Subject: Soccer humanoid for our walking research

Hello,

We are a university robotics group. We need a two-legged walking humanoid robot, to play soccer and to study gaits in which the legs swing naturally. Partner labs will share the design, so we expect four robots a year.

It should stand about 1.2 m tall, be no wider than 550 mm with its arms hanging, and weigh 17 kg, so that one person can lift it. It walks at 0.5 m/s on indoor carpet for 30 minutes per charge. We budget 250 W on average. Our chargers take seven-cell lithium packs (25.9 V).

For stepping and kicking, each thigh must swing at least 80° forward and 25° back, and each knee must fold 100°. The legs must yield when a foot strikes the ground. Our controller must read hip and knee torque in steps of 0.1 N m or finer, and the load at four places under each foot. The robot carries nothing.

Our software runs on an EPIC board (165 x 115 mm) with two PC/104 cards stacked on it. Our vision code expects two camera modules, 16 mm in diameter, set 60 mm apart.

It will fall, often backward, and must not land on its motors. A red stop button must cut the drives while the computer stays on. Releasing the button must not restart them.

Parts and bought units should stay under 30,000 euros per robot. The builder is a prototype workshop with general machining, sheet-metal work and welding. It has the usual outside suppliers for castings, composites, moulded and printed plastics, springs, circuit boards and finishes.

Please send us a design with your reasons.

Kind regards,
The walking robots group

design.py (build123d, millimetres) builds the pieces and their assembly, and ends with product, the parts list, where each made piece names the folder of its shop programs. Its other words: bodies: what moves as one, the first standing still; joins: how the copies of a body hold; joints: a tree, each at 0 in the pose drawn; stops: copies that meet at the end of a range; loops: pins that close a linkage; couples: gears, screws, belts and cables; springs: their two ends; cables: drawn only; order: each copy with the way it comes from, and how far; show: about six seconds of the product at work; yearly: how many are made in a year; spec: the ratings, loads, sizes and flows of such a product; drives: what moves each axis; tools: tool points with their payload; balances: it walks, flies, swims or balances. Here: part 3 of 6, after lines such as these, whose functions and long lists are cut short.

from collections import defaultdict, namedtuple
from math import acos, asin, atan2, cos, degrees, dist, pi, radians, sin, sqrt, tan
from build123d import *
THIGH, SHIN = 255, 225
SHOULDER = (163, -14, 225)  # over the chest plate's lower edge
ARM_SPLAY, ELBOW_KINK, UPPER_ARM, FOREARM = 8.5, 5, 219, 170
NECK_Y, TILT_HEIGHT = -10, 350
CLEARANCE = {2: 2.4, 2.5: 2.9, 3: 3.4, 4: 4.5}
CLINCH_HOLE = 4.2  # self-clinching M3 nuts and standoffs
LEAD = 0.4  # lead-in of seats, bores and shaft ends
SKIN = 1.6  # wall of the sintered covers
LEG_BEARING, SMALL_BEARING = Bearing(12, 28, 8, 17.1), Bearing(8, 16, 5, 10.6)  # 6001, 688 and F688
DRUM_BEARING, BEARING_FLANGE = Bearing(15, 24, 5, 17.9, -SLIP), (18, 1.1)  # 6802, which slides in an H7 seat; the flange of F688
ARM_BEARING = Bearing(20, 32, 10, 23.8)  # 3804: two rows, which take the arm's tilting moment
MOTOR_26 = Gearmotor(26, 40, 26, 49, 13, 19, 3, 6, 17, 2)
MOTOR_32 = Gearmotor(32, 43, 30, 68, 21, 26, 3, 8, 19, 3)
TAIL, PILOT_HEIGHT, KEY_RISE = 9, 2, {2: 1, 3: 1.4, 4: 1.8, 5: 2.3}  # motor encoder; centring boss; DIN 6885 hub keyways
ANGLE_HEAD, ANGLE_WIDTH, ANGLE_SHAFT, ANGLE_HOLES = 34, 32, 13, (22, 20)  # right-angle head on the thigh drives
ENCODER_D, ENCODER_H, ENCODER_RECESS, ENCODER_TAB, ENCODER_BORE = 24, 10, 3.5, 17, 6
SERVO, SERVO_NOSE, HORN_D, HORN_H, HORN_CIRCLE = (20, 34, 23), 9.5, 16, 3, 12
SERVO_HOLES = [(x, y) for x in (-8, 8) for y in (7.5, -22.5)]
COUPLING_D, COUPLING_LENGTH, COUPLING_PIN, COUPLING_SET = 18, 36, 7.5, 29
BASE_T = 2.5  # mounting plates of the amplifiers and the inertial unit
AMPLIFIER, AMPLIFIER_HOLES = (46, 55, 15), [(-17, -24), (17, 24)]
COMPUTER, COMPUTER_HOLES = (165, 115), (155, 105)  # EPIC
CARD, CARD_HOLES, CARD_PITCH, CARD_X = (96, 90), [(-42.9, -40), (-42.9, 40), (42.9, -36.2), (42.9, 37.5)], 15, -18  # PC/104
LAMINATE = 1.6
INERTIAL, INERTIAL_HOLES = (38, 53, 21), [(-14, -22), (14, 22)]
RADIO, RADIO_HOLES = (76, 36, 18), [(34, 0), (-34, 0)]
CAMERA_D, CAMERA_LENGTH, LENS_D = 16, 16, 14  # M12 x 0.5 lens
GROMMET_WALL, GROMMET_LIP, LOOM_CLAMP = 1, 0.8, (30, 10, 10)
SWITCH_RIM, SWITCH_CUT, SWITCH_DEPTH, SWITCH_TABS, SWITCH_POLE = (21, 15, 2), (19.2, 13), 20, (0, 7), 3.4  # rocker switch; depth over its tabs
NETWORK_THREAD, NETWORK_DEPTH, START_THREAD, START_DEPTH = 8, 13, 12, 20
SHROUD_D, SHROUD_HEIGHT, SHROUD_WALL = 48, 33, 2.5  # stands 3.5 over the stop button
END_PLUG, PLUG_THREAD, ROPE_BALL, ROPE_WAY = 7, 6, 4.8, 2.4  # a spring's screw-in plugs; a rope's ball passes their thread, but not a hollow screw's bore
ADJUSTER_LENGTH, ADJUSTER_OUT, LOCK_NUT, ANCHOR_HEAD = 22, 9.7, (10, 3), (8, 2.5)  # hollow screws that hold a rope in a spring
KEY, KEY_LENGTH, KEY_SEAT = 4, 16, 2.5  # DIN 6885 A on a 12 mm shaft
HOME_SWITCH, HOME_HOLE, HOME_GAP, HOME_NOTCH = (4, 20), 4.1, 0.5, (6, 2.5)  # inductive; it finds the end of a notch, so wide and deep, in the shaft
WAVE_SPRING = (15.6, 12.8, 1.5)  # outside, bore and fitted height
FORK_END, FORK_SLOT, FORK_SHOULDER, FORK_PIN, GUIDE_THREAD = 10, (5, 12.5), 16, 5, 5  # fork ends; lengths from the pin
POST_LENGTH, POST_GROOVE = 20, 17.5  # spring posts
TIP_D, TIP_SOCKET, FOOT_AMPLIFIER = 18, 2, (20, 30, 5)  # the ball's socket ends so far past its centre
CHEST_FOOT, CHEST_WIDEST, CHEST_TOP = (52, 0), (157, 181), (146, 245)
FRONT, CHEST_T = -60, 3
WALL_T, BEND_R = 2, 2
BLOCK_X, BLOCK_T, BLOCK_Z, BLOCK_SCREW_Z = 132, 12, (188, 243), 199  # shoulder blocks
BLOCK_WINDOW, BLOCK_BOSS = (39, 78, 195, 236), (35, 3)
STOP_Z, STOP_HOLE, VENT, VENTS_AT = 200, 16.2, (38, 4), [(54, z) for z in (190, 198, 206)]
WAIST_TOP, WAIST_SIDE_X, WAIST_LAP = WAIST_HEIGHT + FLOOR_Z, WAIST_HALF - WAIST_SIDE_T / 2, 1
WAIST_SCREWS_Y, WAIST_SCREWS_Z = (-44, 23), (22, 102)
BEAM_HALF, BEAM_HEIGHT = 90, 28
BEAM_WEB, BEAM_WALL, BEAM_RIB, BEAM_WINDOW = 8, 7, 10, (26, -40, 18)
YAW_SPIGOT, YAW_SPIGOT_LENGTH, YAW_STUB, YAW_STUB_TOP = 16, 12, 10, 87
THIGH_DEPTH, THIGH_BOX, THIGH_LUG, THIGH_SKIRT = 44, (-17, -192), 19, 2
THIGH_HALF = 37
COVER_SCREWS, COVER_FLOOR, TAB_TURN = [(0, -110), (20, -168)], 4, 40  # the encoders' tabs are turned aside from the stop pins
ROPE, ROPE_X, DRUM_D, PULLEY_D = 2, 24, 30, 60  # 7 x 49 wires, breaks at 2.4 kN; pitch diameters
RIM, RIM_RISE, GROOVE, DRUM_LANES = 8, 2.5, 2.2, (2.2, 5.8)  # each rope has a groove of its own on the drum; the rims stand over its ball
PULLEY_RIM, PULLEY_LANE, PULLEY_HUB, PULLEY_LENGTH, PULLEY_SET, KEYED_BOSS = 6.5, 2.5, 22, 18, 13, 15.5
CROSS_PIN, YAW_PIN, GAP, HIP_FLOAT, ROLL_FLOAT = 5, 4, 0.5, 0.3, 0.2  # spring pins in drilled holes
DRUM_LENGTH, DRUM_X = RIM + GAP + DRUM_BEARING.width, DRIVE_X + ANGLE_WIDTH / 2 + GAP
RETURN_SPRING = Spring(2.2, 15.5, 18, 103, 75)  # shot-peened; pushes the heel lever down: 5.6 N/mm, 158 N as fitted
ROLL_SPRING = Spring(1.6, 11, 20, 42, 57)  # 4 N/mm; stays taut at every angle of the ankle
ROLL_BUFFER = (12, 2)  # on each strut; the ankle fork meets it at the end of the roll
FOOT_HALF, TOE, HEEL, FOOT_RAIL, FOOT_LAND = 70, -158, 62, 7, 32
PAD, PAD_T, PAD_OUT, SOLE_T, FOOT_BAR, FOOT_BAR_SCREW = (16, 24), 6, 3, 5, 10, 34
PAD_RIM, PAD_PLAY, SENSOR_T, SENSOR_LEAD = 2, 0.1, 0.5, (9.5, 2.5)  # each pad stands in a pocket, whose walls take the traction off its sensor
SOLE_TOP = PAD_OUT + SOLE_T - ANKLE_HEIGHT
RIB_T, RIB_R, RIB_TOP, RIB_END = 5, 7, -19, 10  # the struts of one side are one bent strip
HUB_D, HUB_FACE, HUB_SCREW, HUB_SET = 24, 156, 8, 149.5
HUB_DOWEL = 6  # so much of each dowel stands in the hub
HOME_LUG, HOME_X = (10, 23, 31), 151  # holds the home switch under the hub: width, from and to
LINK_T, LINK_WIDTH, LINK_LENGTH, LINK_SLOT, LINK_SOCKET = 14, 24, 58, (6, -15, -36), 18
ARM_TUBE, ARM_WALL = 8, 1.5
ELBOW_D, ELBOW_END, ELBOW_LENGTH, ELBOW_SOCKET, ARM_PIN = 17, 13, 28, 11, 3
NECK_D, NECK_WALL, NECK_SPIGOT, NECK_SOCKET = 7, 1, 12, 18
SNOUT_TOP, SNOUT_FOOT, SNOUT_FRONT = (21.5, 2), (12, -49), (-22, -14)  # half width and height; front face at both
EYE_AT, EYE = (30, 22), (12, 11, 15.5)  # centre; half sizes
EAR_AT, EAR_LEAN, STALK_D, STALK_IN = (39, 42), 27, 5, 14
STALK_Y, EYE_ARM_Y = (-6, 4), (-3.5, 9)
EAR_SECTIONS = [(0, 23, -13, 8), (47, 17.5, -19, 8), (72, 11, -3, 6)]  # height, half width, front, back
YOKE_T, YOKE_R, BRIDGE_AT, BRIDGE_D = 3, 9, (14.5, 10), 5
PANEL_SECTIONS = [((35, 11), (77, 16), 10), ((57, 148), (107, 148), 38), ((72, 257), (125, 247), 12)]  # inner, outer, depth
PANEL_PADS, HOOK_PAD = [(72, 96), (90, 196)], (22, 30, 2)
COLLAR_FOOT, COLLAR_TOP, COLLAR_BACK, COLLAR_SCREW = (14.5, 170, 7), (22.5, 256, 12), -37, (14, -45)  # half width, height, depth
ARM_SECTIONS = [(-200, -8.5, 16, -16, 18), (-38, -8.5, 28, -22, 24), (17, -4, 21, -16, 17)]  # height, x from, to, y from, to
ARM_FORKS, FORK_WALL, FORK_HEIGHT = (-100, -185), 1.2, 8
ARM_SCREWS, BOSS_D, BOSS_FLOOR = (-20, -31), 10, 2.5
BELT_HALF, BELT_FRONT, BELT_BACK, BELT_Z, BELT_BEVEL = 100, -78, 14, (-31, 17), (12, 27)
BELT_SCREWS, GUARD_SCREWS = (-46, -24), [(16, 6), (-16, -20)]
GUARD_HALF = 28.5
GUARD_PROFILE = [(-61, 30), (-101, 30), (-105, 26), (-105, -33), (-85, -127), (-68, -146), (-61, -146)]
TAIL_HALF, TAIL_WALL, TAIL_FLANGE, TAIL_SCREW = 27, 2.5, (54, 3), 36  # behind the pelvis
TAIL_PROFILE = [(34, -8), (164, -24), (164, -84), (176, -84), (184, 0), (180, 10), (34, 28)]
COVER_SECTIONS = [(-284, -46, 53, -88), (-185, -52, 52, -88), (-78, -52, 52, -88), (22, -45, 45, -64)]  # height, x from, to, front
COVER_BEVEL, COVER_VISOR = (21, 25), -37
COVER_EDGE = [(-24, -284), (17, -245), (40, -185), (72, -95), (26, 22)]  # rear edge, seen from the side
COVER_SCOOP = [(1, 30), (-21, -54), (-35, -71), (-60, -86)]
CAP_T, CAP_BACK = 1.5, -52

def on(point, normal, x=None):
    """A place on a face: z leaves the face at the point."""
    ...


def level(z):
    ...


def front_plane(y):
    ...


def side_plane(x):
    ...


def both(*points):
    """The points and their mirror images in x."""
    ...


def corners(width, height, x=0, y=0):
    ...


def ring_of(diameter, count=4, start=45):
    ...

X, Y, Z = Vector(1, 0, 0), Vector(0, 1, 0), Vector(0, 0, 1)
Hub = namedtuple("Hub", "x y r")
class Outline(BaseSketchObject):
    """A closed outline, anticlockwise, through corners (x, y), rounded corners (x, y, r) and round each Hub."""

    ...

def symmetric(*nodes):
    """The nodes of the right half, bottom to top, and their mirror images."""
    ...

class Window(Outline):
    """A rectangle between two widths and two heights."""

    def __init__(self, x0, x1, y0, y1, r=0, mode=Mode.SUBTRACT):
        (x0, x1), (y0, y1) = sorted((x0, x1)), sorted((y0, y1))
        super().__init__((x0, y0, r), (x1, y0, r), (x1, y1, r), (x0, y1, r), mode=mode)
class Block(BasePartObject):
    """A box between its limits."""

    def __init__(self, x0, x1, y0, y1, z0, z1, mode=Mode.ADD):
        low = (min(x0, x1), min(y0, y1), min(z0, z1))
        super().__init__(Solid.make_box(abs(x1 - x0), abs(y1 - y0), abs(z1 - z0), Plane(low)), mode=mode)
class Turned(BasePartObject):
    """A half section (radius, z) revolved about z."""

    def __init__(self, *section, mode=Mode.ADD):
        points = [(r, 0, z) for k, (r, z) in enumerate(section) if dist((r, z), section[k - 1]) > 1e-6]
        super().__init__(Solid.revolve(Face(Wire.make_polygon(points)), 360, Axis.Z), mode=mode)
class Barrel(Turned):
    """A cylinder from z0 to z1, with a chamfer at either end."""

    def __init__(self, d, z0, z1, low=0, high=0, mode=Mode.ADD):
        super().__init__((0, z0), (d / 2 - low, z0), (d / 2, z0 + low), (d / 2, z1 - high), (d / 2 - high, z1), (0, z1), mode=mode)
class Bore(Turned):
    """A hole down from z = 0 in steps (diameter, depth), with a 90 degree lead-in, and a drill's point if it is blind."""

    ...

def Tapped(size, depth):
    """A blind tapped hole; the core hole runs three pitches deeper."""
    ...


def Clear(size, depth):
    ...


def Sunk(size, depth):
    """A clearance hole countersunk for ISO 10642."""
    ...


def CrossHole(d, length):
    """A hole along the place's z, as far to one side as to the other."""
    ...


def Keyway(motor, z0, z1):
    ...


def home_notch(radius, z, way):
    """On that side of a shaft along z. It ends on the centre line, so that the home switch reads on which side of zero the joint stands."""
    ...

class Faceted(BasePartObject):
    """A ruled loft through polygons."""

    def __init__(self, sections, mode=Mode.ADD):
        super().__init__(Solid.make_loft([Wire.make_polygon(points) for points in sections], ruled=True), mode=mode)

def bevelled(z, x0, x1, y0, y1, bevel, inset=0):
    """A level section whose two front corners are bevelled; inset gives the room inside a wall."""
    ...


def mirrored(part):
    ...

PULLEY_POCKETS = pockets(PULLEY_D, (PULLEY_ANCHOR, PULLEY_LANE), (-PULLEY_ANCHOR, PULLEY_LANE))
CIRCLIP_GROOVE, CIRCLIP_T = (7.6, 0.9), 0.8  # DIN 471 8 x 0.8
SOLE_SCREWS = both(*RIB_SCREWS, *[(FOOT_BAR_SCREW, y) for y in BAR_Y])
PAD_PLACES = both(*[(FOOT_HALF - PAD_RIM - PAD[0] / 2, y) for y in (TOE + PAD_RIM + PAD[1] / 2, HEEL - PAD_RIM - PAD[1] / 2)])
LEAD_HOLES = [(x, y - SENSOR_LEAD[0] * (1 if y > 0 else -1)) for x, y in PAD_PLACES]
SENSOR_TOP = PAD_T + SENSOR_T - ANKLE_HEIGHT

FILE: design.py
def make_foot_frame():
    rail, land = FOOT_HALF - FOOT_RAIL, FOOT_HALF - FOOT_LAND
    with BuildPart() as frame:
        with BuildSketch():
            Window(-FOOT_HALF, FOOT_HALF, TOE, HEEL, 2, mode=Mode.ADD)
            Outline(*symmetric((land, TOE + FOOT_BAR, 3), (land, TOE + FOOT_LAND, 3), (rail, TOE + FOOT_LAND, 3),
                               (rail, HEEL - FOOT_LAND, 3), (land, HEEL - FOOT_LAND, 3), (land, HEEL - FOOT_BAR, 3)), mode=Mode.SUBTRACT)
        extrude(amount=-SOLE_T)
        with BuildSketch(level(SENSOR_TOP - SOLE_TOP)):
            with Locations(*PAD_PLACES):
                RectangleRounded(PAD[0] + 2 * PAD_PLAY, PAD[1] + 2 * PAD_PLAY, 3 + PAD_PLAY)
        extrude(amount=-SOLE_T, mode=Mode.SUBTRACT)
        with Locations(*LEAD_HOLES):
            Bore((SENSOR_LEAD[1], SOLE_T))
        with Locations(*[on((*p, -SOLE_T), -Z) for p in SOLE_SCREWS]):
            Sunk(3, SOLE_T)
    return frame.part


def make_foot_bar():
    with BuildPart() as bar:
        Box(2 * FOOT_HALF, FOOT_BAR, FOOT_BAR)
        with Locations(*[on((x, 0, -FOOT_BAR / 2), -Z) for x in (FOOT_BAR_SCREW, -FOOT_BAR_SCREW)]):
            Tapped(3, 6)
    return bar.part


def make_foot_pad():
    with BuildPart() as pad:
        with BuildSketch():
            RectangleRounded(*PAD, 3)
        extrude(amount=PAD_T)
    return pad.part


def make_roll_buffer():
    with BuildPart() as buffer:
        with BuildSketch():
            RectangleRounded(RIB_T, ROLL_BUFFER[0], 1)
        extrude(amount=ROLL_BUFFER[1])
    return buffer.part


# ================================================================ Arm

HUB_BACK, HUB_DOWELS = BLOCK_X + BLOCK_T + BLOCK_BOSS[1] - ARM_BEARING.width, ring_of(2 * HUB_SCREW, 2, 135)
HUB_RADIUS = (HUB_D - GAP) / 2


def turned_shoulder_hub():
    length, journal = HUB_FACE - HUB_BACK, ARM_BEARING.width
    with BuildPart() as hub:
        Barrel(ARM_BEARING.bore, 0, journal, low=LEAD)  # 3804 journal
        Barrel(2 * HUB_RADIUS, journal, length, high=LEAD)
        with Locations(on((0, 0, 0), -Z)):
            Bore((MOTOR_32.shaft, length), lead=LEAD)
    return hub.part


def make_shoulder_hub():
    """Along z, outward from the bearing's inner face."""
    length = HUB_FACE - HUB_BACK
    with BuildPart() as hub:
        add(turned_shoulder_hub())
        Keyway(MOTOR_32, 0, length)
        with Locations(on((-HUB_D / 2, 0, HUB_SET - HUB_BACK), -X)):
            Bore((3, HUB_D / 2))
        with Locations((0, HUB_SCREW, length), (0, -HUB_SCREW, length)):
            Tapped(4, 6)
        with Locations(*[(*p, length) for p in HUB_DOWELS]):
            Bore((ARM_PIN, HUB_DOWEL + 1), point=True)
        add(home_notch(HUB_RADIUS, HOME_X - HUB_BACK, X), mode=Mode.SUBTRACT)
    return hub.part


SPLAY = Rot(0, -ARM_SPLAY, 0)
LINK_PIN = LINK_SOCKET / 2 - LINK_LENGTH

def make_shoulder_link():
    face = HUB_FACE - SHOULDER[0]
    splayed = [tuple((SPLAY * Pos(x, 0, z)).position)[::2] for x, z in ((-LINK_T / 2, -LINK_LENGTH), (LINK_T / 2, -LINK_LENGTH), (LINK_T / 2, -HUB_D / 2))]
    with BuildPart() as link:
        with BuildSketch(front_plane(0)):
            Outline((*splayed[0], 1), (*splayed[1], 1), (*splayed[2], 6), (splayed[2][0], HUB_D / 2, 3), (face, HUB_D / 2, 1), (face, -HUB_D / 2, 4))
            with Locations(Rot(0, 0, ARM_SPLAY)):
                Window(-LINK_SLOT[0] / 2, LINK_SLOT[0] / 2, *LINK_SLOT[1:], LINK_SLOT[0] / 2 - 0.3)
        extrude(amount=LINK_WIDTH / 2, both=True)
        with Locations(*[on((splayed[2][0], y, 0), X) for y in (HUB_SCREW, -HUB_SCREW)]):
            Clear(4, LINK_WIDTH)
        with Locations(*[on((splayed[2][0], y, -x), X) for x, y in HUB_DOWELS]):
            Bore((ARM_PIN, LINK_WIDTH))
        with Locations(SPLAY * on((0, 0, -LINK_LENGTH), -Z)):
            Bore((ARM_TUBE, LINK_SOCKET), lead=LEAD, point=True)
        with Locations(*[SPLAY * on((LINK_T / 2, 0, z), X) for z in ARM_SCREWS]):
            Bore((3, LINK_T / 2))
        with Locations(SPLAY * on((0, 0, LINK_PIN), X)):  # through the tube's neutral fibres
            CrossHole(ARM_PIN, LINK_WIDTH)
    return link.part


LINK_OUTSIDE = (SPLAY * Pos(LINK_T / 2, 0, -HUB_D / 2)).position.X
ELBOW_IN = ELBOW_LENGTH / 2 - ELBOW_SOCKET
ELBOW_PIN = ELBOW_IN + ELBOW_SOCKET / 2 - 1


def make_arm_tube(top, foot, pins):
    with BuildPart() as tube:
        Barrel(ARM_TUBE, foot, top)
        Barrel(ARM_TUBE - 2 * ARM_WALL, foot, top, mode=Mode.SUBTRACT)
        with Locations(*[on((0, 0, z), way) for z, way in pins]):
            CrossHole(ARM_PIN, ARM_TUBE + 1)
    return tube.part


def make_upper_arm():
    return make_arm_tube(LINK_SOCKET - LINK_LENGTH, ELBOW_IN - UPPER_ARM, [(LINK_PIN, X), (ELBOW_PIN - UPPER_ARM, Y)])


def make_forearm():
    return make_arm_tube(-ELBOW_IN, -FOREARM - TIP_SOCKET, [(-ELBOW_PIN, Y)])


KINK = Rot(0, -ELBOW_KINK, 0)


def make_elbow_knuckle():
    half, band = ELBOW_LENGTH / 2, ELBOW_PIN + 2
    with BuildPart() as knuckle:
        Turned((0, -half), (ELBOW_END / 2, -half), (ELBOW_D / 2 - 0.5, -band), (ELBOW_D / 2 - 0.5, band), (ELBOW_END / 2 - 1, half), (0, half))
        with Locations((0, 0, half)):
            Bore((ARM_TUBE, ELBOW_SOCKET), lead=LEAD, point=True)
        with Locations(KINK * on((0, 0, -half), -Z)):
            Bore((ARM_TUBE, ELBOW_SOCKET), point=True, above=1)
        with Locations(on((0, 0, ELBOW_PIN), Y), KINK * on((0, 0, -ELBOW_PIN), Y)):
            CrossHole(ARM_PIN, ELBOW_D)
    return knuckle.part


# ================================================================ Neck and head

HORN_TOP = CHEST_TOP[1] - WALL_T + HORN_H
NECK_FOOT = HORN_TOP + HORN_H
NECK_TOP = TILT_HEIGHT + SNOUT_FOOT[1] + NECK_SOCKET
SNOUT_PIN_Z = SNOUT_FOOT[1] + NECK_SOCKET / 2
SERVO_SIDE_HOLES = [(-5, -19), (5, -19)]  # along and across the output axis


def make_neck_hub():
    with BuildPart() as hub:
        Barrel(HORN_D, -HORN_H, 0, LEAD, LEAD)
        Barrel(NECK_D - 2 * NECK_WALL - 0.1, 0, NECK_SPIGOT, high=LEAD)
        with Locations(*ring_of(HORN_CIRCLE)):
            Bore((2.2, HORN_H))
        with Locations(on((0, 0, NECK_SPIGOT / 2), Y)):
            CrossHole(2, NECK_D)
    return hub.part


def make_neck_post():
    length = NECK_TOP - NECK_FOOT
    with BuildPart() as post:
        Barrel(NECK_D, 0, length)
        Barrel(NECK_D - 2 * NECK_WALL, 0, length, mode=Mode.SUBTRACT)
        with Locations(on((0, 0, NECK_SPIGOT / 2), Y), on((0, 0, length - NECK_SOCKET / 2), Y)):
            CrossHole(2, NECK_D + 1)
    return post.part


def make_snout():
    """An open cup that holds the tilt servo against its back wall and sits on the neck post."""
    back = SERVO[0] / 2 + SKIN
    ends = [(SNOUT_FOOT[1], SNOUT_FOOT[0], SNOUT_FRONT[1]), (SNOUT_TOP[1], SNOUT_TOP[0], SNOUT_FRONT[0])]
    with BuildPart() as snout:
        Faceted([bevelled(z, -x, x, y, back, (3, 3)) for z, x, y in ends])
        Faceted([bevelled(z, -x, x, y, back, (3, 3), SKIN) for z, x, y in ends], mode=Mode.SUBTRACT)
        Faceted([bevelled(SNOUT_FOOT[1] + rise, -SNOUT_FOOT[0], SNOUT_FOOT[0], SNOUT_FRONT[1], back, (3, 3), 0.8) for rise in (0, SKIN)])
        Block(-NECK_D + 1, NECK_D - 1, 1 - NECK_D, back, SNOUT_FOOT[1], SNOUT_FOOT[1] + NECK_SOCKET + 2)  # socket
        with Locations(on((0, 0, SNOUT_FOOT[1]), -Z)):
            Bore((NECK_D + 0.2, NECK_SOCKET), (3, NECK_SOCKET + 2), lead=LEAD)
        with Locations(on((0, back, SNOUT_PIN_Z), Y)):
            Bore((2.2, back + NECK_D - 1))
        for s in (1, -1):  # the camera bar's cheeks swing through the back wall
            Block(s * (YOKE_X - GAP), s * (YOKE_X + YOKE_T + GAP), back - SKIN, back, -YOKE_R - 1, SNOUT_TOP[1], mode=Mode.SUBTRACT)
        with Locations(*[on((x, back, z), Y) for x, z in SERVO_SIDE_HOLES]):
            Clear(2, SKIN)
        Block(-5, 5, back - SKIN, back, SERVO_NOSE - SERVO[1] - 3, SERVO_NOSE - SERVO[1] + 3, mode=Mode.SUBTRACT)  # for the servo's plug
    return snout.part


YOKE_X = SERVO[2] / 2 + HORN_H
EAR_PLACE = Pos(EAR_AT[0], 0, EAR_AT[1]) * Rot(0, EAR_LEAN, 0)


def make_camera_bar():
    """Two cheeks on the tilt servo's horns, each with an eye and the stalk of an ear."""
    (x, z), (front, back) = EYE_AT, EYE_ARM_Y
    with BuildPart() as half:
        with BuildSketch(side_plane(YOKE_X)):
            Outline((0, -YOKE_R, 0), (YOKE_R - 2, 2 - YOKE_R, 4), (BRIDGE_AT[0] + BRIDGE_D, BRIDGE_AT[1] - 1, 2), (BRIDGE_AT[0], BRIDGE_AT[1] + BRIDGE_D - 1, 2),
                    (EYE_ARM_Y[1] + 0.5, z - 4), (-4, z - 4), (-4, YOKE_R - 1, 2), (-YOKE_R, 4, 3), (-YOKE_R, -4, 3), (-4, -YOKE_R))
        extrude(amount=YOKE_T, dir=X)
        with Locations(on((0, *BRIDGE_AT), X)):
            Barrel(BRIDGE_D, 0, YOKE_X + 1)
        Faceted([[(px, py, pz) for py, pz in ((front, low), (back, low), (back, high), (front, high))] for px, low, high in ((YOKE_X + 1, z - 11, z - 4.5), (x - 6, z - 7, z + 1.5))])
        with BuildPart(mode=Mode.PRIVATE) as eye:
            with BuildSketch(Plane.XZ):
                Ellipse(EYE[0], EYE[2])
                split(bisect_by=Plane.YZ)
            revolve(axis=Axis.Z)
        with Locations((x, 0, z)):
            add(eye.part)
        with BuildSketch(EAR_PLACE * Pos(0, sum(STALK_Y) / 2, -12)):
            RectangleRounded(STALK_D, STALK_Y[1] - STALK_Y[0], 1)
        extrude(amount=12 + STALK_IN)
        with Locations(on((x, EYE[0] + 1, z), Y)):
            Bore((CAMERA_D, EYE[0] + 1 + CAMERA_LENGTH / 2 - 2), (LENS_D + 0.2, 2 * EYE[0] + 2))
        with Locations(*[on((YOKE_X + YOKE_T, y, 0), X) for y in (HORN_CIRCLE / 2, -HORN_CIRCLE / 2)]):
            Bore((4.2, 1.6), (2.2, YOKE_T))
        with Locations(EAR_PLACE * on((0, 0, STALK_IN / 2), Y)):
            CrossHole(1.7, -2 * STALK_Y[0] + 1)
    with BuildPart() as bar:
        add(half.part)
        mirror(about=Plane.YZ)
    return bar.part


def make_ear():
    back = EAR_SECTIONS[0][3]
    room = [(z + rise, *rest) for (z, *rest), rise in zip(EAR_SECTIONS, (SKIN, 0, -SKIN))]
    with BuildPart() as ear:
        Faceted([bevelled(z, -x, x, y0, y1, (3, 4)) for z, x, y0, y1 in EAR_SECTIONS])
        Faceted([bevelled(z, -x, x, y0, y1, (3, 4), SKIN - 0.2) for z, x, y0, y1 in room], mode=Mode.SUBTRACT)
        Block(-STALK_D, STALK_D, STALK_Y[0] - 2.5, back - 1, 1, STALK_IN + 2)  # socket
        Block(-STALK_D / 2 - 0.2, STALK_D / 2 + 0.2, STALK_Y[0] - 0.4, STALK_Y[1], 0, STALK_IN, mode=Mode.SUBTRACT)
        Barrel(3, 0, STALK_IN + 2, mode=Mode.SUBTRACT)
        with Locations(on((0, back, STALK_IN / 2), Y)):
            Bore((4.6, 2), (CLEARANCE[2], back))
        with Locations(*[on((x, back, 2 * STALK_IN - 4), Y) for x in (9, -9)]):
            Bore((5, SKIN + 1))  # lets the powder out
    return ear.part


# ================================================================ Covers

def make_left_chest_panel():
    """Its open back is y = 0; two lands take the hook-and-loop pads."""
    def section(inner, outer, depth, inset, rise):
        ends = [(inner[0] + inset, inner[1] + rise), (outer[0] - inset, outer[1] + rise)]
        return [(ends[k][0], y, ends[k][1]) for k, y in ((0, inset), (0, inset - depth), (1, inset - depth), (1, inset))]

    with BuildPart() as panel:
        Faceted([section(*row, 0, 0) for row in PANEL_SECTIONS])
        Faceted([section(*row, SKIN, rise) for row, rise in zip(PANEL_SECTIONS, (SKIN, 0, -SKIN))], mode=Mode.SUBTRACT)
        with BuildSketch(front_plane(0)):
            Outline(*[(x - SKIN / 2, z) for _, (x, z), _ in PANEL_SECTIONS], *[(x + SKIN / 2, z) for (x, z), _, _ in reversed(PANEL_SECTIONS)])
            with Locations(*PANEL_PADS):
                Rectangle(CHEST_TOP[0], HOOK_PAD[1] + 4, mode=Mode.INTERSECT)
        extrude(amount=SKIN, dir=-Y)
    return panel.part


def make_right_chest_panel():
    return mirrored(make_left_chest_panel())


def make_collar():
    """A hollow tongue down the chest, and a saddle that is screwed on the torso's top."""
    half, top, _ = COLLAR_TOP
    room = [[a + (b - a) * share for a, b in zip(COLLAR_FOOT, COLLAR_TOP)] for share in (0.02, 0.88)]
    with BuildPart() as collar:
        Faceted([bevelled(z, -x, x, FRONT - depth, FRONT - 0.2, (1.5, 1.5)) for x, z, depth in (COLLAR_FOOT, COLLAR_TOP)])
        Faceted([bevelled(z, -x, x, FRONT - depth, FRONT + 2, (1.5, 1.5), SKIN) for x, z, depth in room], mode=Mode.SUBTRACT)
        Block(0.9 - half, half - 0.9, FRONT - 1, COLLAR_BACK, CHEST_TOP[1], top)
        with Locations(*both((*COLLAR_SCREW, top))):
            Bore((6.5, top - CHEST_TOP[1] - 3), (CLEARANCE[3], top - CHEST_TOP[1]))
    return collar.part


def make_left_arm_cover():
    """Goes over the upper arm from outside, through the slot in its inner wall; screwed to the link, and steadied on the tube by two forks."""
    room = [(z + rise, *rest) for (z, *rest), rise in zip(ARM_SECTIONS, (SKIN, 0, -SKIN))]
    throat, slot = ARM_TUBE / 2 + 0.1, ARM_TUBE / 2 + GAP
    with BuildPart() as cover:
        Faceted([bevelled(*row, (2, 2)) for row in ARM_SECTIONS])
        Faceted([bevelled(*row, (2, 2), SKIN) for row in room], mode=Mode.SUBTRACT)
        Block(-LINK_T, 0, -LINK_WIDTH / 2 - 0.3, LINK_WIDTH / 2 + 0.3, -LINK_LENGTH - 0.3, HUB_D / 2 + 3, mode=Mode.SUBTRACT)
        Block(-LINK_T, slot, -slot, slot, -UPPER_ARM, -LINK_LENGTH, mode=Mode.SUBTRACT)
        with BuildPart(mode=Mode.PRIVATE) as mounts:
            with BuildSketch(*[level(z) for z in ARM_FORKS]):
                SlotCenterPoint((-1, 0), (0, 0), 2 * (throat + FORK_WALL))
                Window(0, 2 * LINK_T, -1.5, 1.5, mode=Mode.ADD)
                Circle(throat, mode=Mode.SUBTRACT)
                Window(-LINK_T, 0, -throat, throat)
            extrude(amount=FORK_HEIGHT / 2, both=True)
            with Locations(*[on((LINK_T / 2, 0, z), X) for z in ARM_SCREWS]):
                Barrel(BOSS_D, 0, 2 * LINK_T)
            Faceted([bevelled(*row, (2, 2), SKIN / 2) for row in ARM_SECTIONS], mode=Mode.INTERSECT)
        add(mounts.part)
        with Locations(*[on((LINK_T / 2 + BOSS_FLOOR, 0, z), X) for z in ARM_SCREWS]):
            Barrel(6.5, 0, 2 * LINK_T, mode=Mode.SUBTRACT)
            Clear(3, BOSS_FLOOR)
    return cover.part


def make_right_arm_cover():
    return mirrored(make_left_arm_cover())


def make_belt():
    foot, top = BELT_Z
    with BuildPart() as belt:
        Faceted([bevelled(z, -BELT_HALF, BELT_HALF, BELT_FRONT, BELT_BACK, BELT_BEVEL) for z in BELT_Z])
        Faceted([bevelled(z, -BELT_HALF, BELT_HALF, BELT_FRONT, BELT_BACK, BELT_BEVEL, SKIN) for z in (foot + SKIN, top - SKIN)], mode=Mode.SUBTRACT)
        Block(-BEAM_HALF - GAP, BEAM_HALF + GAP, FRONT - GAP, BELT_BACK, foot, top, mode=Mode.SUBTRACT)
        with Locations(*[on((s * BELT_HALF, y, -BEAM_WEB / 2), s * X) for y in BELT_SCREWS for s in (1, -1)]):
            Barrel(10, BEAM_HALF - BELT_HALF, -1)
            Bore((6.5, BELT_HALF - BEAM_HALF - 2), (CLEARANCE[3], BELT_HALF - BEAM_HALF))
        with Locations(*[on((x, BELT_FRONT, z), -Y) for x, z in GUARD_SCREWS]):
            Clear(3, SKIN)
    return belt.part


def make_hip_guard():
    with BuildPart() as guard:
        with BuildSketch(side_plane(0)) as profile:
            Outline(*GUARD_PROFILE)
        extrude(amount=GUARD_HALF, both=True)
        with BuildSketch(side_plane(0)):
            add(profile.sketch_local)
            offset(amount=-SKIN, kind=Kind.INTERSECTION)
            Window(GUARD_PROFILE[0][0] - SKIN - 1, 0, GUARD_PROFILE[0][1] - SKIN, GUARD_PROFILE[-1][1] + SKIN, mode=Mode.ADD)
        extrude(amount=GUARD_HALF - SKIN, both=True, mode=Mode.SUBTRACT)
        Block(-BELT_HALF, BELT_HALF, BELT_FRONT, 0, BELT_Z[0] - 0.3, BELT_Z[1] + 0.3, mode=Mode.SUBTRACT)
        with Locations(*[on((x, BELT_FRONT, z), Y) for x, z in GUARD_SCREWS]):
            Barrel(8, GUARD_PROFILE[2][0] + 1 - BELT_FRONT, 0)
            Bore((2.3, 10))
    return guard.part


TAIL_SCREWS = both((TAIL_SCREW, -BEAM_WEB / 2)), both((WAIST_SIDE_X, WAIST_SCREWS_Z[0]))  # M4 in the beam, M3 through the truss


def make_tail_guard():
    """Reaches over the roll motors and past their encoders, and takes a backward fall into the pelvis beam."""
    (front, foot), (_, top), (half, thick) = TAIL_PROFILE[0], TAIL_PROFILE[-1], TAIL_FLANGE
    with BuildPart() as guard:
        with BuildSketch(side_plane(0)) as profile:
            Outline(*TAIL_PROFILE)
        extrude(amount=TAIL_HALF, both=True)
        with BuildSketch(front_plane(front)):
            Window(-half, half, foot - 1, top, 4, mode=Mode.ADD)
        extrude(amount=thick, dir=Y)
        with BuildSketch(side_plane(0)):
            add(profile.sketch_local)
            offset(amount=-TAIL_WALL, kind=Kind.INTERSECTION)
            Window(front, front + 2 * TAIL_WALL, foot + 2 * TAIL_WALL, top - 2 * TAIL_WALL, mode=Mode.ADD)
        extrude(amount=TAIL_HALF - TAIL_WALL, both=True, mode=Mode.SUBTRACT)
        for size, places in zip((4, 3), TAIL_SCREWS):
            with Locations(*[on((x, front + thick, z), Y) for x, z in places]):
                Clear(size, thick)
    return guard.part


def cover_body(sections, inset):
    return [bevelled(z, x0, x1, y, 2 * THIGH_DEPTH, COVER_BEVEL, inset) for z, x0, x1, y in sections]


def make_left_thigh_cover():
    """Open at the back and below, so that the knee can fold; scooped out inside, so that the hip can."""
    *lower, (top, *rest) = COVER_SECTIONS
    far = 3 * THIGH_DEPTH
    with BuildPart() as cover:
        Faceted(cover_body(COVER_SECTIONS, 0))
        Faceted(cover_body([*lower, (top - SKIN, *rest)], SKIN), mode=Mode.SUBTRACT)
        with BuildSketch(side_plane(0)):
            Outline((far, COVER_EDGE[0][1]), (far, top), *reversed(COVER_EDGE))
        extrude(amount=far, both=True, mode=Mode.SUBTRACT)
        Block(-far, rest[1] - SKIN - 1, COVER_VISOR, far, top - 2 * SKIN, top, mode=Mode.SUBTRACT)
        with BuildSketch(front_plane(-far / 2)):
            Outline(*reversed(COVER_SCOOP), (-far / 2, COVER_SCOOP[0][1]), (-far / 2, COVER_SCOOP[-1][1]))
        extrude(amount=2 * far, dir=(0, 12, -1), both=True, mode=Mode.SUBTRACT)
        with BuildSketch(side_plane(THIGH_HALF)):  # passes the hip's encoder
            SlotCenterPoint((far / 2, 0), (0, 0), ENCODER_D + 2)
        extrude(amount=far, dir=X, mode=Mode.SUBTRACT)
        half = COVER_SECTIONS[1][2]
        with Locations(*[on((s * half, y, z), s * X) for y, z in COVER_SCREWS for s in (1, -1)]):
            Barrel(11, THIGH_HALF - half, -1)
            Bore((7, half - THIGH_HALF - COVER_FLOOR), (CLEARANCE[2.5], half - THIGH_HALF))
    return cover.part


def make_right_thigh_cover():
    return mirrored(make_left_thigh_cover())


def make_left_knee_cap():
    with BuildPart() as cap:
        Faceted(cover_body(COVER_SECTIONS[:2], -CAP_T))
        Faceted(cover_body(COVER_SECTIONS[:2], 0), mode=Mode.SUBTRACT)
        Block(-THIGH, THIGH, CAP_BACK, THIGH, -2 * THIGH, 0, mode=Mode.SUBTRACT)
    return cap.part


def make_right_knee_cap():
    return mirrored(make_left_knee_cap())


# ================================================================ Springs

def make_spring(spring):
    with BuildPart() as coil:
        Barrel(spring.outer, 0, spring.fitted)
        Barrel(spring.outer - 2 * spring.wire, 0, spring.fitted, mode=Mode.SUBTRACT)
    return coil.part


def make_return_spring():
    return make_spring(RETURN_SPRING)


def make_roll_spring():
    return make_spring(ROLL_SPRING)


# ================================================================ Bought parts: standard ones to their catalogue sizes, units by their outsides

SOCKET = {2: 1.5, 2.5: 2, 3: 2.5, 4: 3}  # key sizes of ISO 4762


def hex_socket(across, top, depth):
    return Solid.extrude(Face(Wire.make_polygon([(x, y, top) for x, y in ring_of(across / cos(radians(30)), 6, 0)])), (0, 0, -depth))


def make_screw(kind, d, length):
    r, tip = d / 2, 0.12 * d
    shank = [(0, -length), (r - tip, -length), (r, tip - length)]
    with BuildPart() as screw:
        if kind == "ISO4762":
            head = {2: 1.9, 3: 2.75, 4: 3.5}[d]
            Turned(*shank, (r, 0), (head, 0), (head, 0.9 * d), (head - 0.1 * d, d), (0, d))
            add(hex_socket(SOCKET[d], d, 0.55 * d), mode=Mode.SUBTRACT)
        elif kind == "ISO7380":
            Turned(*shank, (r, 0), (0.95 * d, 0), (0.95 * d, 0.08 * d), (0.75 * d, 0.36 * d), (0.42 * d, 0.55 * d), (0, 0.55 * d))
            add(hex_socket(SOCKET[d] - 0.5, 0.55 * d, 0.35 * d), mode=Mode.SUBTRACT)
        elif kind == "ISO10642":
            Turned(*shank, (r, -0.62 * d), (1.12 * d, 0), (0, 0))
            add(hex_socket(SOCKET[d] - 0.5, 0, 0.4 * d), mode=Mode.SUBTRACT)
        elif kind == "ISO4026":
            Turned(*shank, (r, 0), (0, 0))
            add(hex_socket(r, 0, r), mode=Mode.SUBTRACT)
        else:  # pan head tapping screw
            Turned((0, -length), (0.1 * d, -length), (r, 0.8 * d - length), (r, 0), (0.95 * d, 0), (0.95 * d, 0.48 * d), (0.62 * d, 0.83 * d), (0, 0.83 * d))
            with Locations(Rot(0, 0, 0), Rot(0, 0, 90)):
                Block(-0.45 * d, 0.45 * d, -0.1 * d, 0.1 * d, 0.4 * d, d, mode=Mode.SUBTRACT)
    return screw.part


def make_dowel(d, length):
    with BuildPart() as dowel:
        Barrel(d, 0, length, d / 10, d / 10)
    return dowel.part


SPRING_PIN_WALL = {4: 0.8, 5: 1, 8: 1.5}  # ISO 8752


def make_spring_pin(d, length):
    """Drawn as it sits in its hole, with the slot at +x."""
    wall = SPRING_PIN_WALL[d]
    with BuildPart() as pin:
        Barrel(d, 0, length, wall / 2, wall / 2)
        Barrel(d - 2 * wall, 0, length, mode=Mode.SUBTRACT)
        Block(0, d, -0.06 * d, 0.06 * d, 0, length, mode=Mode.SUBTRACT)
    return pin.part


def make_key(width, length):
    with BuildPart() as key:
        with BuildSketch():
            SlotOverall(length, width)
        extrude(amount=width)
    return key.part


def make_wave_spring():
    return make_ring(*WAVE_SPRING)


def make_home_switch():
    """Its face is z = 0, and its lead leaves at the top."""
    with BuildPart() as switch:
        Barrel(HOME_SWITCH[0], 0, HOME_SWITCH[1], 0.2, 0.5)
    return switch.part


def make_ring(outside, bore, length):
    with BuildPart() as ring:
        Barrel(outside, 0, length)
        Barrel(bore, 0, length, mode=Mode.SUBTRACT)
    return ring.part


def make_inner_ring(bearing):
    with BuildPart() as ring:
        Barrel(bearing.split, 0, bearing.width)
        Barrel(bearing.bore, 0, bearing.width, mode=Mode.SUBTRACT)
        chamfer(ring.edges().filter_by(GeomType.CIRCLE).sort_by(SortBy.RADIUS)[:2], 0.3)
    return ring.part


def make_outer_ring(bearing, flanged=False):
    with BuildPart() as ring:
        Barrel(bearing.outside, 0, bearing.width, 0.3, 0 if flanged else 0.3)
        if flanged:
            Barrel(BEARING_FLANGE[0], bearing.width - BEARING_FLANGE[1], bearing.width)
        Barrel(bearing.split + 0.1, 0, bearing.width, mode=Mode.SUBTRACT)
    return ring.part


def make_circlip():
    inner = CIRCLIP_GROOVE[0] / 2
    with BuildPart() as clip:
        with BuildSketch():
            with Locations((0.3, 0)):
                Circle(inner + 1.2)
            Window(-inner - 2.6, -2, -3.3, 3.3, 0.8, mode=Mode.ADD)
            Circle(inner, mode=Mode.SUBTRACT)
            Window(-2 * inner, 0, -0.9, 0.9)
            with Locations((-5, 2.1), (-5, -2.1)):
                Circle(0.6, mode=Mode.SUBTRACT)
        extrude(amount=CIRCLIP_T)
    return clip.part


def motor_length(motor):
    return motor.gear_length + motor.can_length + TAIL


def motor_body(motor, sockets):
    """Gearhead, motor and encoder, down from z = 0; the cable's sockets lie on the encoder at these angles."""
    length = motor_length(motor)
    with BuildPart() as body:
        Barrel(motor.gear, -motor.gear_length, 0, 0.5, 0.3)
        Barrel(motor.can, TAIL - length, -motor.gear_length, 0.5, 0.5)
        Barrel(motor.can - 4, -length, TAIL - length, 1)
        with Locations(*[Rot(0, 0, angle) for angle in sockets]):
            Block(0, motor.can / 2, -5, 5, 1 - length, TAIL - length)
    return body.part


def make_gearmotor(motor, *sockets):
    with BuildPart() as case:
        add(motor_body(motor, sockets))
        Barrel(motor.pilot - 0.05, 0, PILOT_HEIGHT, high=0.3)
        with Locations((0, 0, PILOT_HEIGHT)):
            Bore((motor.shaft + 0.06, PILOT_HEIGHT + 6), (motor.shaft + 4.2, PILOT_HEIGHT + 10))
        with Locations(*ring_of(motor.circle)):
            Bore((motor.screw, 7))
    return case.part


def make_angle_gearmotor():
    """The output points along z and the motor along x."""
    half = ANGLE_HEAD / 2
    with BuildPart() as case:
        Block(-half, half, -half, half, -ANGLE_WIDTH, 0)
        chamfer(case.edges().filter_by(Axis.Z), 1.5)
        with Locations(on((half, 0, -ANGLE_WIDTH / 2), -X, Z)):
            add(motor_body(MOTOR_32, (90, -90)))
        Bore((MOTOR_32.shaft + 0.06, 6), (MOTOR_32.shaft + 4.2, 10))
        with Locations(*[on((x, s * half, z), s * Y) for s in (1, -1) for x, z in corners(*ANGLE_HOLES, 0, -ANGLE_WIDTH / 2)]):
            Bore((4, 7))
    return case.part


def key_top(motor):
    return motor.shaft / 2 + KEY_RISE[motor.key] - 0.2


def make_output_shaft(motor, start, end):
    with BuildPart() as shaft:
        Barrel(motor.shaft, -10, end, high=0.3)
        Barrel(motor.shaft + 4, -10, -6)  # planet carrier
        Block(0, key_top(motor), -motor.key / 2, motor.key / 2, start, end - 1)
    return shaft.part


def make_coupling():
    with BuildPart() as coupling:
        for z0, z1 in ((0, 15), (COUPLING_LENGTH - 17, COUPLING_LENGTH)):
            Barrel(COUPLING_D, z0, z1, 2, 3)
        Barrel(COUPLING_D - 5, 10, COUPLING_LENGTH - 10)
        with Locations((0, 0, COUPLING_LENGTH)):
            Bore((MOTOR_26.shaft, 13))
        Keyway(MOTOR_26, COUPLING_LENGTH - 13, COUPLING_LENGTH)
        with Locations(on((0, 0, 0), -Z)):
            Bore((YAW_STUB, 17))
        with Locations(on((0, 0, COUPLING_PIN), X)):
            CrossHole(YAW_PIN, COUPLING_D)
        with Locations(on((COUPLING_D / 2, 0, COUPLING_SET), X)):
            Bore((4, COUPLING_D / 2))
    return coupling.part


def make_encoder_case():
    with BuildPart() as case:
        Barrel(ENCODER_D, 0, ENCODER_H, high=1)
        Block(0, ENCODER_TAB + 3, -3, 3, 0, 2)
        with Locations(on((0, 0, 0), -Z)):
            Bore((19, ENCODER_RECESS), (10, ENCODER_H - 1))
        with Locations((ENCODER_TAB, 0, 2)):
            Clear(2, 2)
    return case.part


def make_encoder_hub():
    with BuildPart() as hub:
        Barrel(9.94, ENCODER_RECESS, ENCODER_H - 1)
        Barrel(ENCODER_BORE, ENCODER_RECESS, ENCODER_H - 1, mode=Mode.SUBTRACT)
    return hub.part


def make_servo_case():
    """The output is the z axis; the horn's face of the case lies at z = 0."""
    width, length, thick = SERVO
    with BuildPart() as case:
        Block(-width / 2, width / 2, SERVO_NOSE - length, SERVO_NOSE, -thick, 0)
        fillet(case.edges().filter_by(Axis.Z), 1)
        Bore((6, thick))
        with Locations(*SERVO_HOLES):
            Bore((2, 5))
        with Locations(*[on((s * width / 2, y, z - thick / 2), s * X) for z, y in SERVO_SIDE_HOLES for s in (1, -1)]):
            Bore((2, 5))
    return case.part


def make_servo_horns():
    with BuildPart() as horns:
        Barrel(5.94, -SERVO[2], 0)
        for z, normal in ((0, Z), (-SERVO[2], -Z)):
            with Locations(on((0, 0, z), normal, X)):
                Barrel(HORN_D, 0.1, HORN_H)
                Barrel(5.94, 0, 1)
                with Locations(*[(x, y, HORN_H) for x, y in ring_of(HORN_CIRCLE, 8)]):
                    Bore((2, HORN_H))
    return horns.part


def make_camera():
    """Looks along z."""
    with BuildPart() as camera:
        Barrel(CAMERA_D, -CAMERA_LENGTH, 0, 0.5)
        Barrel(LENS_D, 0, 4, high=0.8)
        with Locations((0, 0, 4)):
            Bore((8, 0.6), lead=0.5)
    return camera.part


def make_amplifier():
    width, length, height = AMPLIFIER
    with BuildPart() as amplifier:
        Block(-width / 2, width / 2, -length / 2, length / 2, 0, BASE_T)
        Block(-width / 2, width / 2, 7 - length / 2, length / 2 - 7, BASE_T, height - 5)
        for y in AMPLIFIER_SOCKETS:
            Block(-11, 11, y - 4, y + 4, height - 5, height)
            Block(-9.5, 9.5, y - 2.8, y + 2.8, height - 1, height, mode=Mode.SUBTRACT)
        with Locations(*[(*p, BASE_T) for p in AMPLIFIER_HOLES]):
            Clear(3, BASE_T)
    return amplifier.part


AMPLIFIER_SOCKETS = (14, 0, -14)  # supply, commands, motor


def make_computer():
    with BuildPart() as computer:
        Block(-COMPUTER[0] / 2, COMPUTER[0] / 2, -COMPUTER[1] / 2, COMPUTER[1] / 2, 0, LAMINATE)
        with Locations((CARD_X, 0, LAMINATE)):
            Block(-32, 32, -42, -35, 0, CARD_PITCH)  # PC/104 bus
            Block(-25, 20, -20, 25, 0, 8)
        with Locations(*[(x, 0, LAMINATE) for x in range(36, 64, 4)]):
            Block(0, 1.5, -14, 34, 0, 14)  # heat sink
        Block(68, COMPUTER[0] / 2, -40, 40, LAMINATE, 13)  # supply, USB and serial sockets
        with Locations(*[(*p, LAMINATE) for p in corners(*COMPUTER_HOLES)]):
            Clear(3, LAMINATE)
        with Locations(*[(CARD_X + x, y, LAMINATE) for x, y in CARD_HOLES]):
            Barrel(5.5, -6, 0)
            Bore((3, 6))
    return computer.part


def make_logic_card():
    with BuildPart() as card:
        Block(-CARD[0] / 2, CARD[0] / 2, -CARD[1] / 2, CARD[1] / 2, 0, LAMINATE)
        with Locations((0, 0, LAMINATE)):
            Block(-32, 32, -42, -35, 0, CARD_PITCH - LAMINATE)
            Block(-14, 14, -10, 18, 0, 3)
            for s in (1, -1):
                Block(s * 38, s * 47, -32, 32, 0, 9)  # 50-pin headers
            with Locations(*CARD_HOLES):
                Clear(3, LAMINATE)
    return card.part


def make_inertial_unit():
    width, length, height = INERTIAL
    with BuildPart() as unit:
        Block(-width / 2, width / 2, -length / 2, length / 2, 0, BASE_T)
        Block(-width / 2, width / 2, 8 - length / 2, length / 2 - 8, BASE_T, height)
        with Locations(*[(*p, BASE_T) for p in INERTIAL_HOLES]):
            Clear(3, BASE_T)
    return unit.part


def make_radio_stop():
    length, width, height = RADIO
    with BuildPart() as radio:
        Block(-length / 2, length / 2, -width / 2, width / 2, 0, BASE_T)
        Block(8 - length / 2, length / 2 - 8, -width / 2, width / 2, BASE_T, height)
        with Locations(*[(*p, BASE_T) for p in RADIO_HOLES]):
            Clear(3, BASE_T)
    return radio.part


def make_pack(size):
    with BuildPart() as pack:
        Block(-size[0] / 2, size[0] / 2, -size[1] / 2, size[1] / 2, 0, size[2])
        fillet(pack.edges().filter_by(Axis.X), 3)
    return pack.part


def make_clinch_standoff(length):
    with BuildPart() as standoff:
        Barrel(CLINCH_HOLE, 0, length)
        Barrel(3, 0, length, mode=Mode.SUBTRACT)
    return standoff.part


def make_clinch_nut():
    with BuildPart() as nut:
        Barrel(6.3, 0, 1.5)
        Barrel(CLINCH_HOLE, -0.9, 0)
        Barrel(3, -0.9, 1.5, mode=Mode.SUBTRACT)
    return nut.part


def make_hexagon_standoff(size, across, length, stud):
    with BuildPart() as standoff:
        add(hex_socket(across, length, length))
        with Locations((0, 0, length)):
            Bore((size, min(10, length - 5)))
        if stud:
            Barrel(size, -stud, 0, low=0.3)
        else:
            with Locations(on((0, 0, 0), -Z)):
                Bore((size, 10))
    return standoff.part


def make_stop_body():
    with BuildPart() as body:
        Barrel(20, 0, 5, high=1)
        Barrel(16, -9.5, 0)
        Barrel(15, -28, -9.5)
        with Locations(*corners(8, 8)):
            Block(-1.4, 1.4, -0.25, 0.25, -34, -28)
        with Locations((0, 0, 5)):
            Bore((13.2, 5))
    return body.part


def make_stop_head():
    with BuildPart() as head:
        Barrel(30, 13, 27, low=1.5)
        fillet(head.edges().group_by(Axis.Z)[-1], 7)
        Barrel(13.1, 4, 13)
    return head.part


def make_stop_nut():
    return make_ring(20, 16, 4)


def make_stop_shroud():
    """Two gaps in its wall let finger and thumb twist the button free."""
    with BuildPart() as shroud:
        Barrel(SHROUD_D, 0, SHROUD_HEIGHT, high=0.8)
        with Locations((0, 0, SHROUD_HEIGHT)):
            Bore((SHROUD_D - 2 * SHROUD_WALL, SHROUD_HEIGHT - SHROUD_WALL), (STOP_HOLE, SHROUD_HEIGHT))
        with BuildSketch(side_plane(0)):
            Window(-11, 11, SHROUD_HEIGHT / 2, 2 * SHROUD_HEIGHT, 6, mode=Mode.ADD)
        extrude(amount=SHROUD_D, both=True, mode=Mode.SUBTRACT)
    return shroud.part


def make_start_body():
    with BuildPart() as body:
        Barrel(17, 0, 4, high=1)
        Barrel(START_THREAD, -10, 0)
        Barrel(10, 5 - START_DEPTH, -10)
        with Locations(*both((2.5, 0))):
            Block(-0.25, 0.25, -1.4, 1.4, -START_DEPTH, 5 - START_DEPTH)
        with Locations((0, 0, 4)):
            Bore((10.1, 6))
    return body.part


def make_start_head():
    """Lies flush in its rim."""
    with BuildPart() as head:
        Barrel(10, -0.5, 4, high=0.5)
    return head.part

def make_switch_housing():
    (length, width, rim), end, body = SWITCH_RIM, SWITCH_CUT[0] / 2 - 0.15, SWITCH_DEPTH - 7.5
    with BuildPart() as housing:
        Block(-length / 2, length / 2, -width / 2, width / 2, 0, rim)
        fillet(housing.edges().filter_by(Axis.Z), 1)
        Block(-end, end, 0.15 - SWITCH_CUT[1] / 2, SWITCH_CUT[1] / 2 - 0.15, -body, 0)
        with BuildSketch(front_plane(0)):  # snap wedges
            Outline((end, -8), (end + 0.7, -2.9), (end, -0.8))
            mirror(about=Plane.YZ)
        extrude(amount=3, both=True)
        Block(1 - end, end - 1, 1 - SWITCH_CUT[1] / 2, SWITCH_CUT[1] / 2 - 1, -4.5, rim, mode=Mode.SUBTRACT)
        with Locations(on((0, 0, rim / 2), Y)):
            CrossHole(1.3, SWITCH_CUT[1] - 0.8)
        with Locations(*[(x, s * SWITCH_POLE) for x in SWITCH_TABS for s in (1, -1)]):
            Block(-0.4, 0.4, -2.4, 2.4, -SWITCH_DEPTH, -body)
    return housing.part


def make_switch_rocker():
    """Drawn off."""
    with BuildPart() as rocker:
        with BuildSketch(front_plane(0)):
            Outline((-7.5, -2.2), (8, 0.4), (7.2, 5), (0, 2.3), (-8, 2.3))
        extrude(amount=SWITCH_CUT[1] / 2 - 1.15, both=True)
        with Locations(on((0, 0, SWITCH_RIM[2] / 2), Y)):
            Barrel(1.2, 0.45 - SWITCH_CUT[1] / 2, SWITCH_CUT[1] / 2 - 0.45)
    return rocker.part


def make_network_socket():
    with BuildPart() as socket:
        Barrel(11, 0, 3, high=0.5)
        Barrel(NETWORK_THREAD, -NETWORK_DEPTH, 0)
        with Locations(*[(x, y, 3) for x, y in ring_of(3.6)]):
            Bore((1, 5))
    return socket.part


def make_thin_nut(size, across, height):
    with BuildPart() as nut:
        add(hex_socket(across, height, height))
        Turned((0, 0), (across / 2, 0), (0.585 * across, height / 5), (0.585 * across, 0.8 * height), (across / 2, height), (0, height), mode=Mode.INTERSECT)
        Barrel(size, 0, height, mode=Mode.SUBTRACT)
    return nut.part


def make_plugged_spring(spring):
    """A tension spring with a tapped plug screwed into each end; hooks would break under the drives' peak pull."""
    with BuildPart() as unit:
        Barrel(spring.outer, 0, spring.fitted, spring.wire / 3, spring.wire / 3)
        Barrel(spring.outer - 2 * spring.wire, END_PLUG, spring.fitted - END_PLUG, mode=Mode.SUBTRACT)
        Barrel(PLUG_THREAD, 0, spring.fitted, mode=Mode.SUBTRACT)
    return unit.part


def make_rope_adjuster():
    """A hollow screw with spanner flats: the rope runs through it, and its ball swivels on the tip, inside the spring."""
    with BuildPart() as adjuster:
        Barrel(PLUG_THREAD, ADJUSTER_OUT - ADJUSTER_LENGTH, ADJUSTER_OUT, 0.5, 0.3)
        for s in (1, -1):
            Block(s * 2.5, s * PLUG_THREAD, -PLUG_THREAD, PLUG_THREAD, ADJUSTER_OUT - 4, ADJUSTER_OUT, mode=Mode.SUBTRACT)
        Barrel(ROPE_WAY, ADJUSTER_OUT - ADJUSTER_LENGTH, ADJUSTER_OUT, mode=Mode.SUBTRACT)
    return adjuster.part


def make_rope_anchor():
    """Is screwed home; its head holds the spring while the adjuster is turned."""
    across, height = ANCHOR_HEAD
    with BuildPart() as anchor:
        add(hex_socket(across, height, height))
        Barrel(PLUG_THREAD, -END_PLUG, 0, low=0.5)
        Barrel(ROPE_WAY, -END_PLUG, height, mode=Mode.SUBTRACT)
    return anchor.part


def make_rope_ball():
    with BuildPart() as ball:
        Sphere(ROPE_BALL / 2)
    return ball.part


def make_fork_end(size):
    """Origin on its pin, which lies along x."""
    half, (slot, depth) = FORK_END / 2, FORK_SLOT
    with BuildPart() as fork:
        with BuildSketch(side_plane(0)):
            Outline((half, FORK_SHOULDER), (-half, FORK_SHOULDER), Hub(0, 0, half))
        extrude(amount=half, both=True)
        Block(-slot / 2, slot / 2, -half, half, -half, depth, mode=Mode.SUBTRACT)
        Barrel(size, FORK_SHOULDER, FORK_SHOULDER + END_PLUG, high=0.5)
        with Locations(on((0, 0, 0), X)):
            CrossHole(FORK_PIN + 0.05, FORK_END)
    return fork.part


def make_sheath_adjuster():
    with BuildPart() as adjuster:
        Barrel(6, -8, 0, low=0.5)
        add(hex_socket(8, 3, 3))
        Barrel(7.5, 3, 12, high=0.5)
        with Locations((0, 0, 12)):
            Bore((5.2, 7), (ROPE + 0.6, 20))
    return adjuster.part


def make_spring_post():
    with BuildPart() as post:
        Barrel(4, -10, POST_GROOVE - 1, low=0.4)
        add(hex_socket(7, 4, 4))
        Barrel(3, 0, POST_LENGTH)
        Barrel(6, POST_GROOVE + 1, POST_LENGTH, high=0.4)
    return post.part


def make_arm_tip():
    with BuildPart() as tip:
        Sphere(TIP_D / 2)
        Barrel(ARM_TUBE + 0.1, -TIP_SOCKET, TIP_D, mode=Mode.SUBTRACT)
    return tip.part


def make_grommet(width, length, sheet):
    """For a round or oval hole in a sheet that lies under z = 0."""
    with BuildPart() as grommet:
        for more, top, foot, mode in ((0, 0, -sheet, Mode.ADD), (GROMMET_LIP, 1, 0, Mode.ADD), (GROMMET_LIP, -sheet, -sheet - 1, Mode.ADD), (-GROMMET_WALL, 1, -sheet - 1, Mode.SUBTRACT)):
            with BuildSketch(level(foot)):
                if length > width:
                    SlotOverall(length + 2 * more, width + 2 * more, rotation=90)
                else:
                    Circle(width / 2 + more)
            extrude(amount=top - foot, mode=mode)
    return grommet.part


def make_loom_clamp(width, length, height):
    with BuildPart() as clamp:
        with BuildSketch(front_plane(0)):
            Window(-width / 2, width / 2, 0, height, 1.5, mode=Mode.ADD)
            Window(1 - width / 2, width / 2 - 1, 1, height - 1, 0.5)
        extrude(amount=length / 2, both=True)
    return clamp.part


def make_force_sensor():
    with BuildPart() as sensor:
        with BuildSketch():
            RectangleRounded(PAD[0] - 2, PAD[1] - 2, 2)
        extrude(amount=SENSOR_T)
    return sensor.part


def make_foot_amplifier():
    with BuildPart() as amplifier:
        Box(*FOOT_AMPLIFIER, align=(Align.CENTER, Align.CENTER, Align.MAX))
        fillet(amplifier.edges().filter_by(Axis.Z), 2)
    return amplifier.part


def make_hook_pad():
    with BuildPart() as pad:
        Block(-HOOK_PAD[0] / 2, HOOK_PAD[0] / 2, -HOOK_PAD[1] / 2, HOOK_PAD[1] / 2, 0, HOOK_PAD[2])
    return pad.part


# ================================================================ Where everything goes, and in which order

PLACES, BODIES, JOINS, STEPS, FASTENERS = defaultdict(list), defaultdict(list), [], [], {}
SCREW_NAMES = {"ISO4762": "Cap screw", "ISO7380": "Button screw", "ISO10642": "Countersunk screw", "ISO4026": "Set screw", "TAPPING": "Tapping screw"}
CAP, BUTTON, SUNK, GRUB, TAPPING = SCREW_NAMES


def listed(vector):
    return [round(v, 9) for v in vector]


class Link:
    """A body and its frame. On the right side (s = -1), x in all that it is given counts outward too."""

    def __init__(self, body, frame, s=1):
        self.body, self.frame, self.s = body, frame, s

    def flip(self, v):
        return Vector(self.s * Vector(v).X, Vector(v).Y, Vector(v).Z)

    def point(self, p=(0, 0, 0)):
        return (self.frame * Pos(self.flip(p))).position

    def way(self, v):
        return (self.point(v) - self.point()).normalized()

    def at(self, p=(0, 0, 0), z=None, x=None):
        return self.frame * (Pos(self.flip(p)) if z is None else on(self.flip(p), self.flip(z), x and self.flip(x)))

    def next(self, body, p=(0, 0, 0), turn=Rot()):
        return Link(body, self.at(p) * turn, self.s)

    def sided(self, s):
        return Link(self.body, self.frame, s)


def axis_of(place):
    return Plane(place).z_dir


class Group:
    """What is built aside as one unit. Each piece comes down its own z unless a way is given."""

    def __init__(self, name, body):
        self.name, self.body, self.steps = name, body, []

    def step(self, copies, way, travel):
        self.steps.append({"put": copies, "from": listed(way), "travel": travel} if self.steps else {"put": copies})

    def copy(self, piece, place, body=None):
        PLACES[piece].append(place)
        name = f"{piece}-{len(PLACES[piece])}"
        BODIES[body or self.body].append(name)
        return name

    def put(self, piece, place, way=None, travel=150, body=None, **joins):
        name = self.copy(piece, place, body)
        self.step([name], way or axis_of(place), travel)
        JOINS.extend([name, other, how] for how, others in joins.items() for other in ([others] if isinstance(others, str) else others))
        return name

    def unit(self, pieces, place, bodies, way=None, travel=150):
        names = [self.copy(piece, place, body) for piece, body in zip(pieces, bodies)]
        self.step(names, way or axis_of(place), travel)
        return names

    def screws(self, kind, d, length, places, body=None, sunk=3):
        piece = f"{SCREW_NAMES[kind]} {'' if kind == TAPPING else 'M'}{d}x{length}"
        FASTENERS[piece] = (kind, d, length)
        names = [self.copy(piece, place, body) for place in places]
        ways = defaultdict(list)
        for name, place in zip(names, places):
            ways[tuple(listed(axis_of(place)))].append(name)
        for way, copies in ways.items():
            self.step(copies, way, length + sunk)
        return names

    def dowel(self, d, length, middle, into, body=None):
        FASTENERS[f"Dowel {d}x{length}"] = ("ISO2338", d, length)
        return self.put(f"Dowel {d}x{length}", middle * Pos(0, 0, -length / 2), travel=length + 12, body=body, press=into)

    def spring_pin(self, d, length, middle, into, body=None):
        """Its slot lies along the place's x, in the line of the load."""
        return self.put(f"Spring pin {d}x{length}", middle * Pos(0, 0, -length / 2), travel=length + 12, body=body, press=into)

    def balls(self, wheel, mouths, body):
        for mouth in mouths:
            self.put("Rope ball", wheel * mouth * Pos(0, 0, -RIM_RISE), travel=ROPE_BALL + 1, body=body)

    def home_switch(self, axis, radius, into):
        """Looks down the place's z at a shaft; it is set against a feeler gauge and bonded."""
        self.put("Home switch", axis * Pos(0, 0, radius + HOME_GAP), travel=HOME_SWITCH[1] + 2, glue=into)

    def clinch_nuts(self, places, sheet):
        for place in places:
            self.put("Clinch nut", place, travel=8, press=sheet)

    def bearing(self, name, place, seat, turns_with, travel=20):
        """Presses a bearing into its seat, or sets a flanged one in retaining compound; gives the inner ring."""
        outer, inner = self.unit([f"Bearing {name} outer ring", f"Bearing {name} inner ring"], place, [None, turns_with], travel=travel)
        JOINS.append([outer, seat, "glue" if name.startswith("F") else "press"])
        return inner

    def add(self, group, way=Z, travel=200):
        STEPS.append({"group": group.name, "steps": group.steps})
        self.step(["@" + group.name], way, travel)


def pressed(rings, shaft):
    JOINS.extend([ring, shaft, "press"] for ring in rings)


def fit_encoder(group, place, case_body, shaft, shaft_body):
    case, hub = group.unit(["Joint encoder case", "Joint encoder hub"], place, [case_body, shaft_body], travel=20)
    JOINS.append([hub, shaft, "glue"])  # retaining compound
    group.screws(CAP, 2, 6, [place * Pos(ENCODER_TAB, 0, 2)], case_body)


def wheel_place(link, point, axis, y):
    """The place of a drum or a keeper whose y points that way."""
    return on(link.point(point), link.way(axis), link.way(y).cross(link.way(axis)))


def fit_drum(group, place, mouths, body):
    """The bearing is pressed on while the drum lies on an anvil; its outer ring slides into its seat later, so that no press loads the gearhead."""
    whole = Group(body, body)
    drum = whole.put("Rope drum", place)
    _, inner = whole.unit(["Bearing 6802 outer ring", "Bearing 6802 inner ring"], place * Pos(0, 0, DRUM_LENGTH - DRUM_BEARING.width), [group.body, None], travel=20)
    pressed([inner], drum)
    group.add(whole, axis_of(place), 20)
    group.screws(GRUB, 3, 6, [place * on((-MOTOR_32.shaft / 2 - 6, 0, RIM / 2), -X)], body, 10)
    group.balls(place, mouths, body)


def fit_key(group, shaft, place, z, body):
    group.put("Key 4x4x16", place * on((LEG_BEARING.bore / 2 - KEY_SEAT, 0, z), X, Z), travel=10, body=body, press=shaft)


def fit_pulley(group, piece, place, way, body):
    whole = Group(f"{body} pulley", body)
    whole.put(piece, place)
    whole.balls(place, PULLEY_POCKETS, body)
    group.add(whole, way, 80)
    group.screws(GRUB, 3, 3, [place * on((LEG_BEARING.bore / 2 - KEY_SEAT + KEY + 3, 0, PULLEY_SET), X)], body)
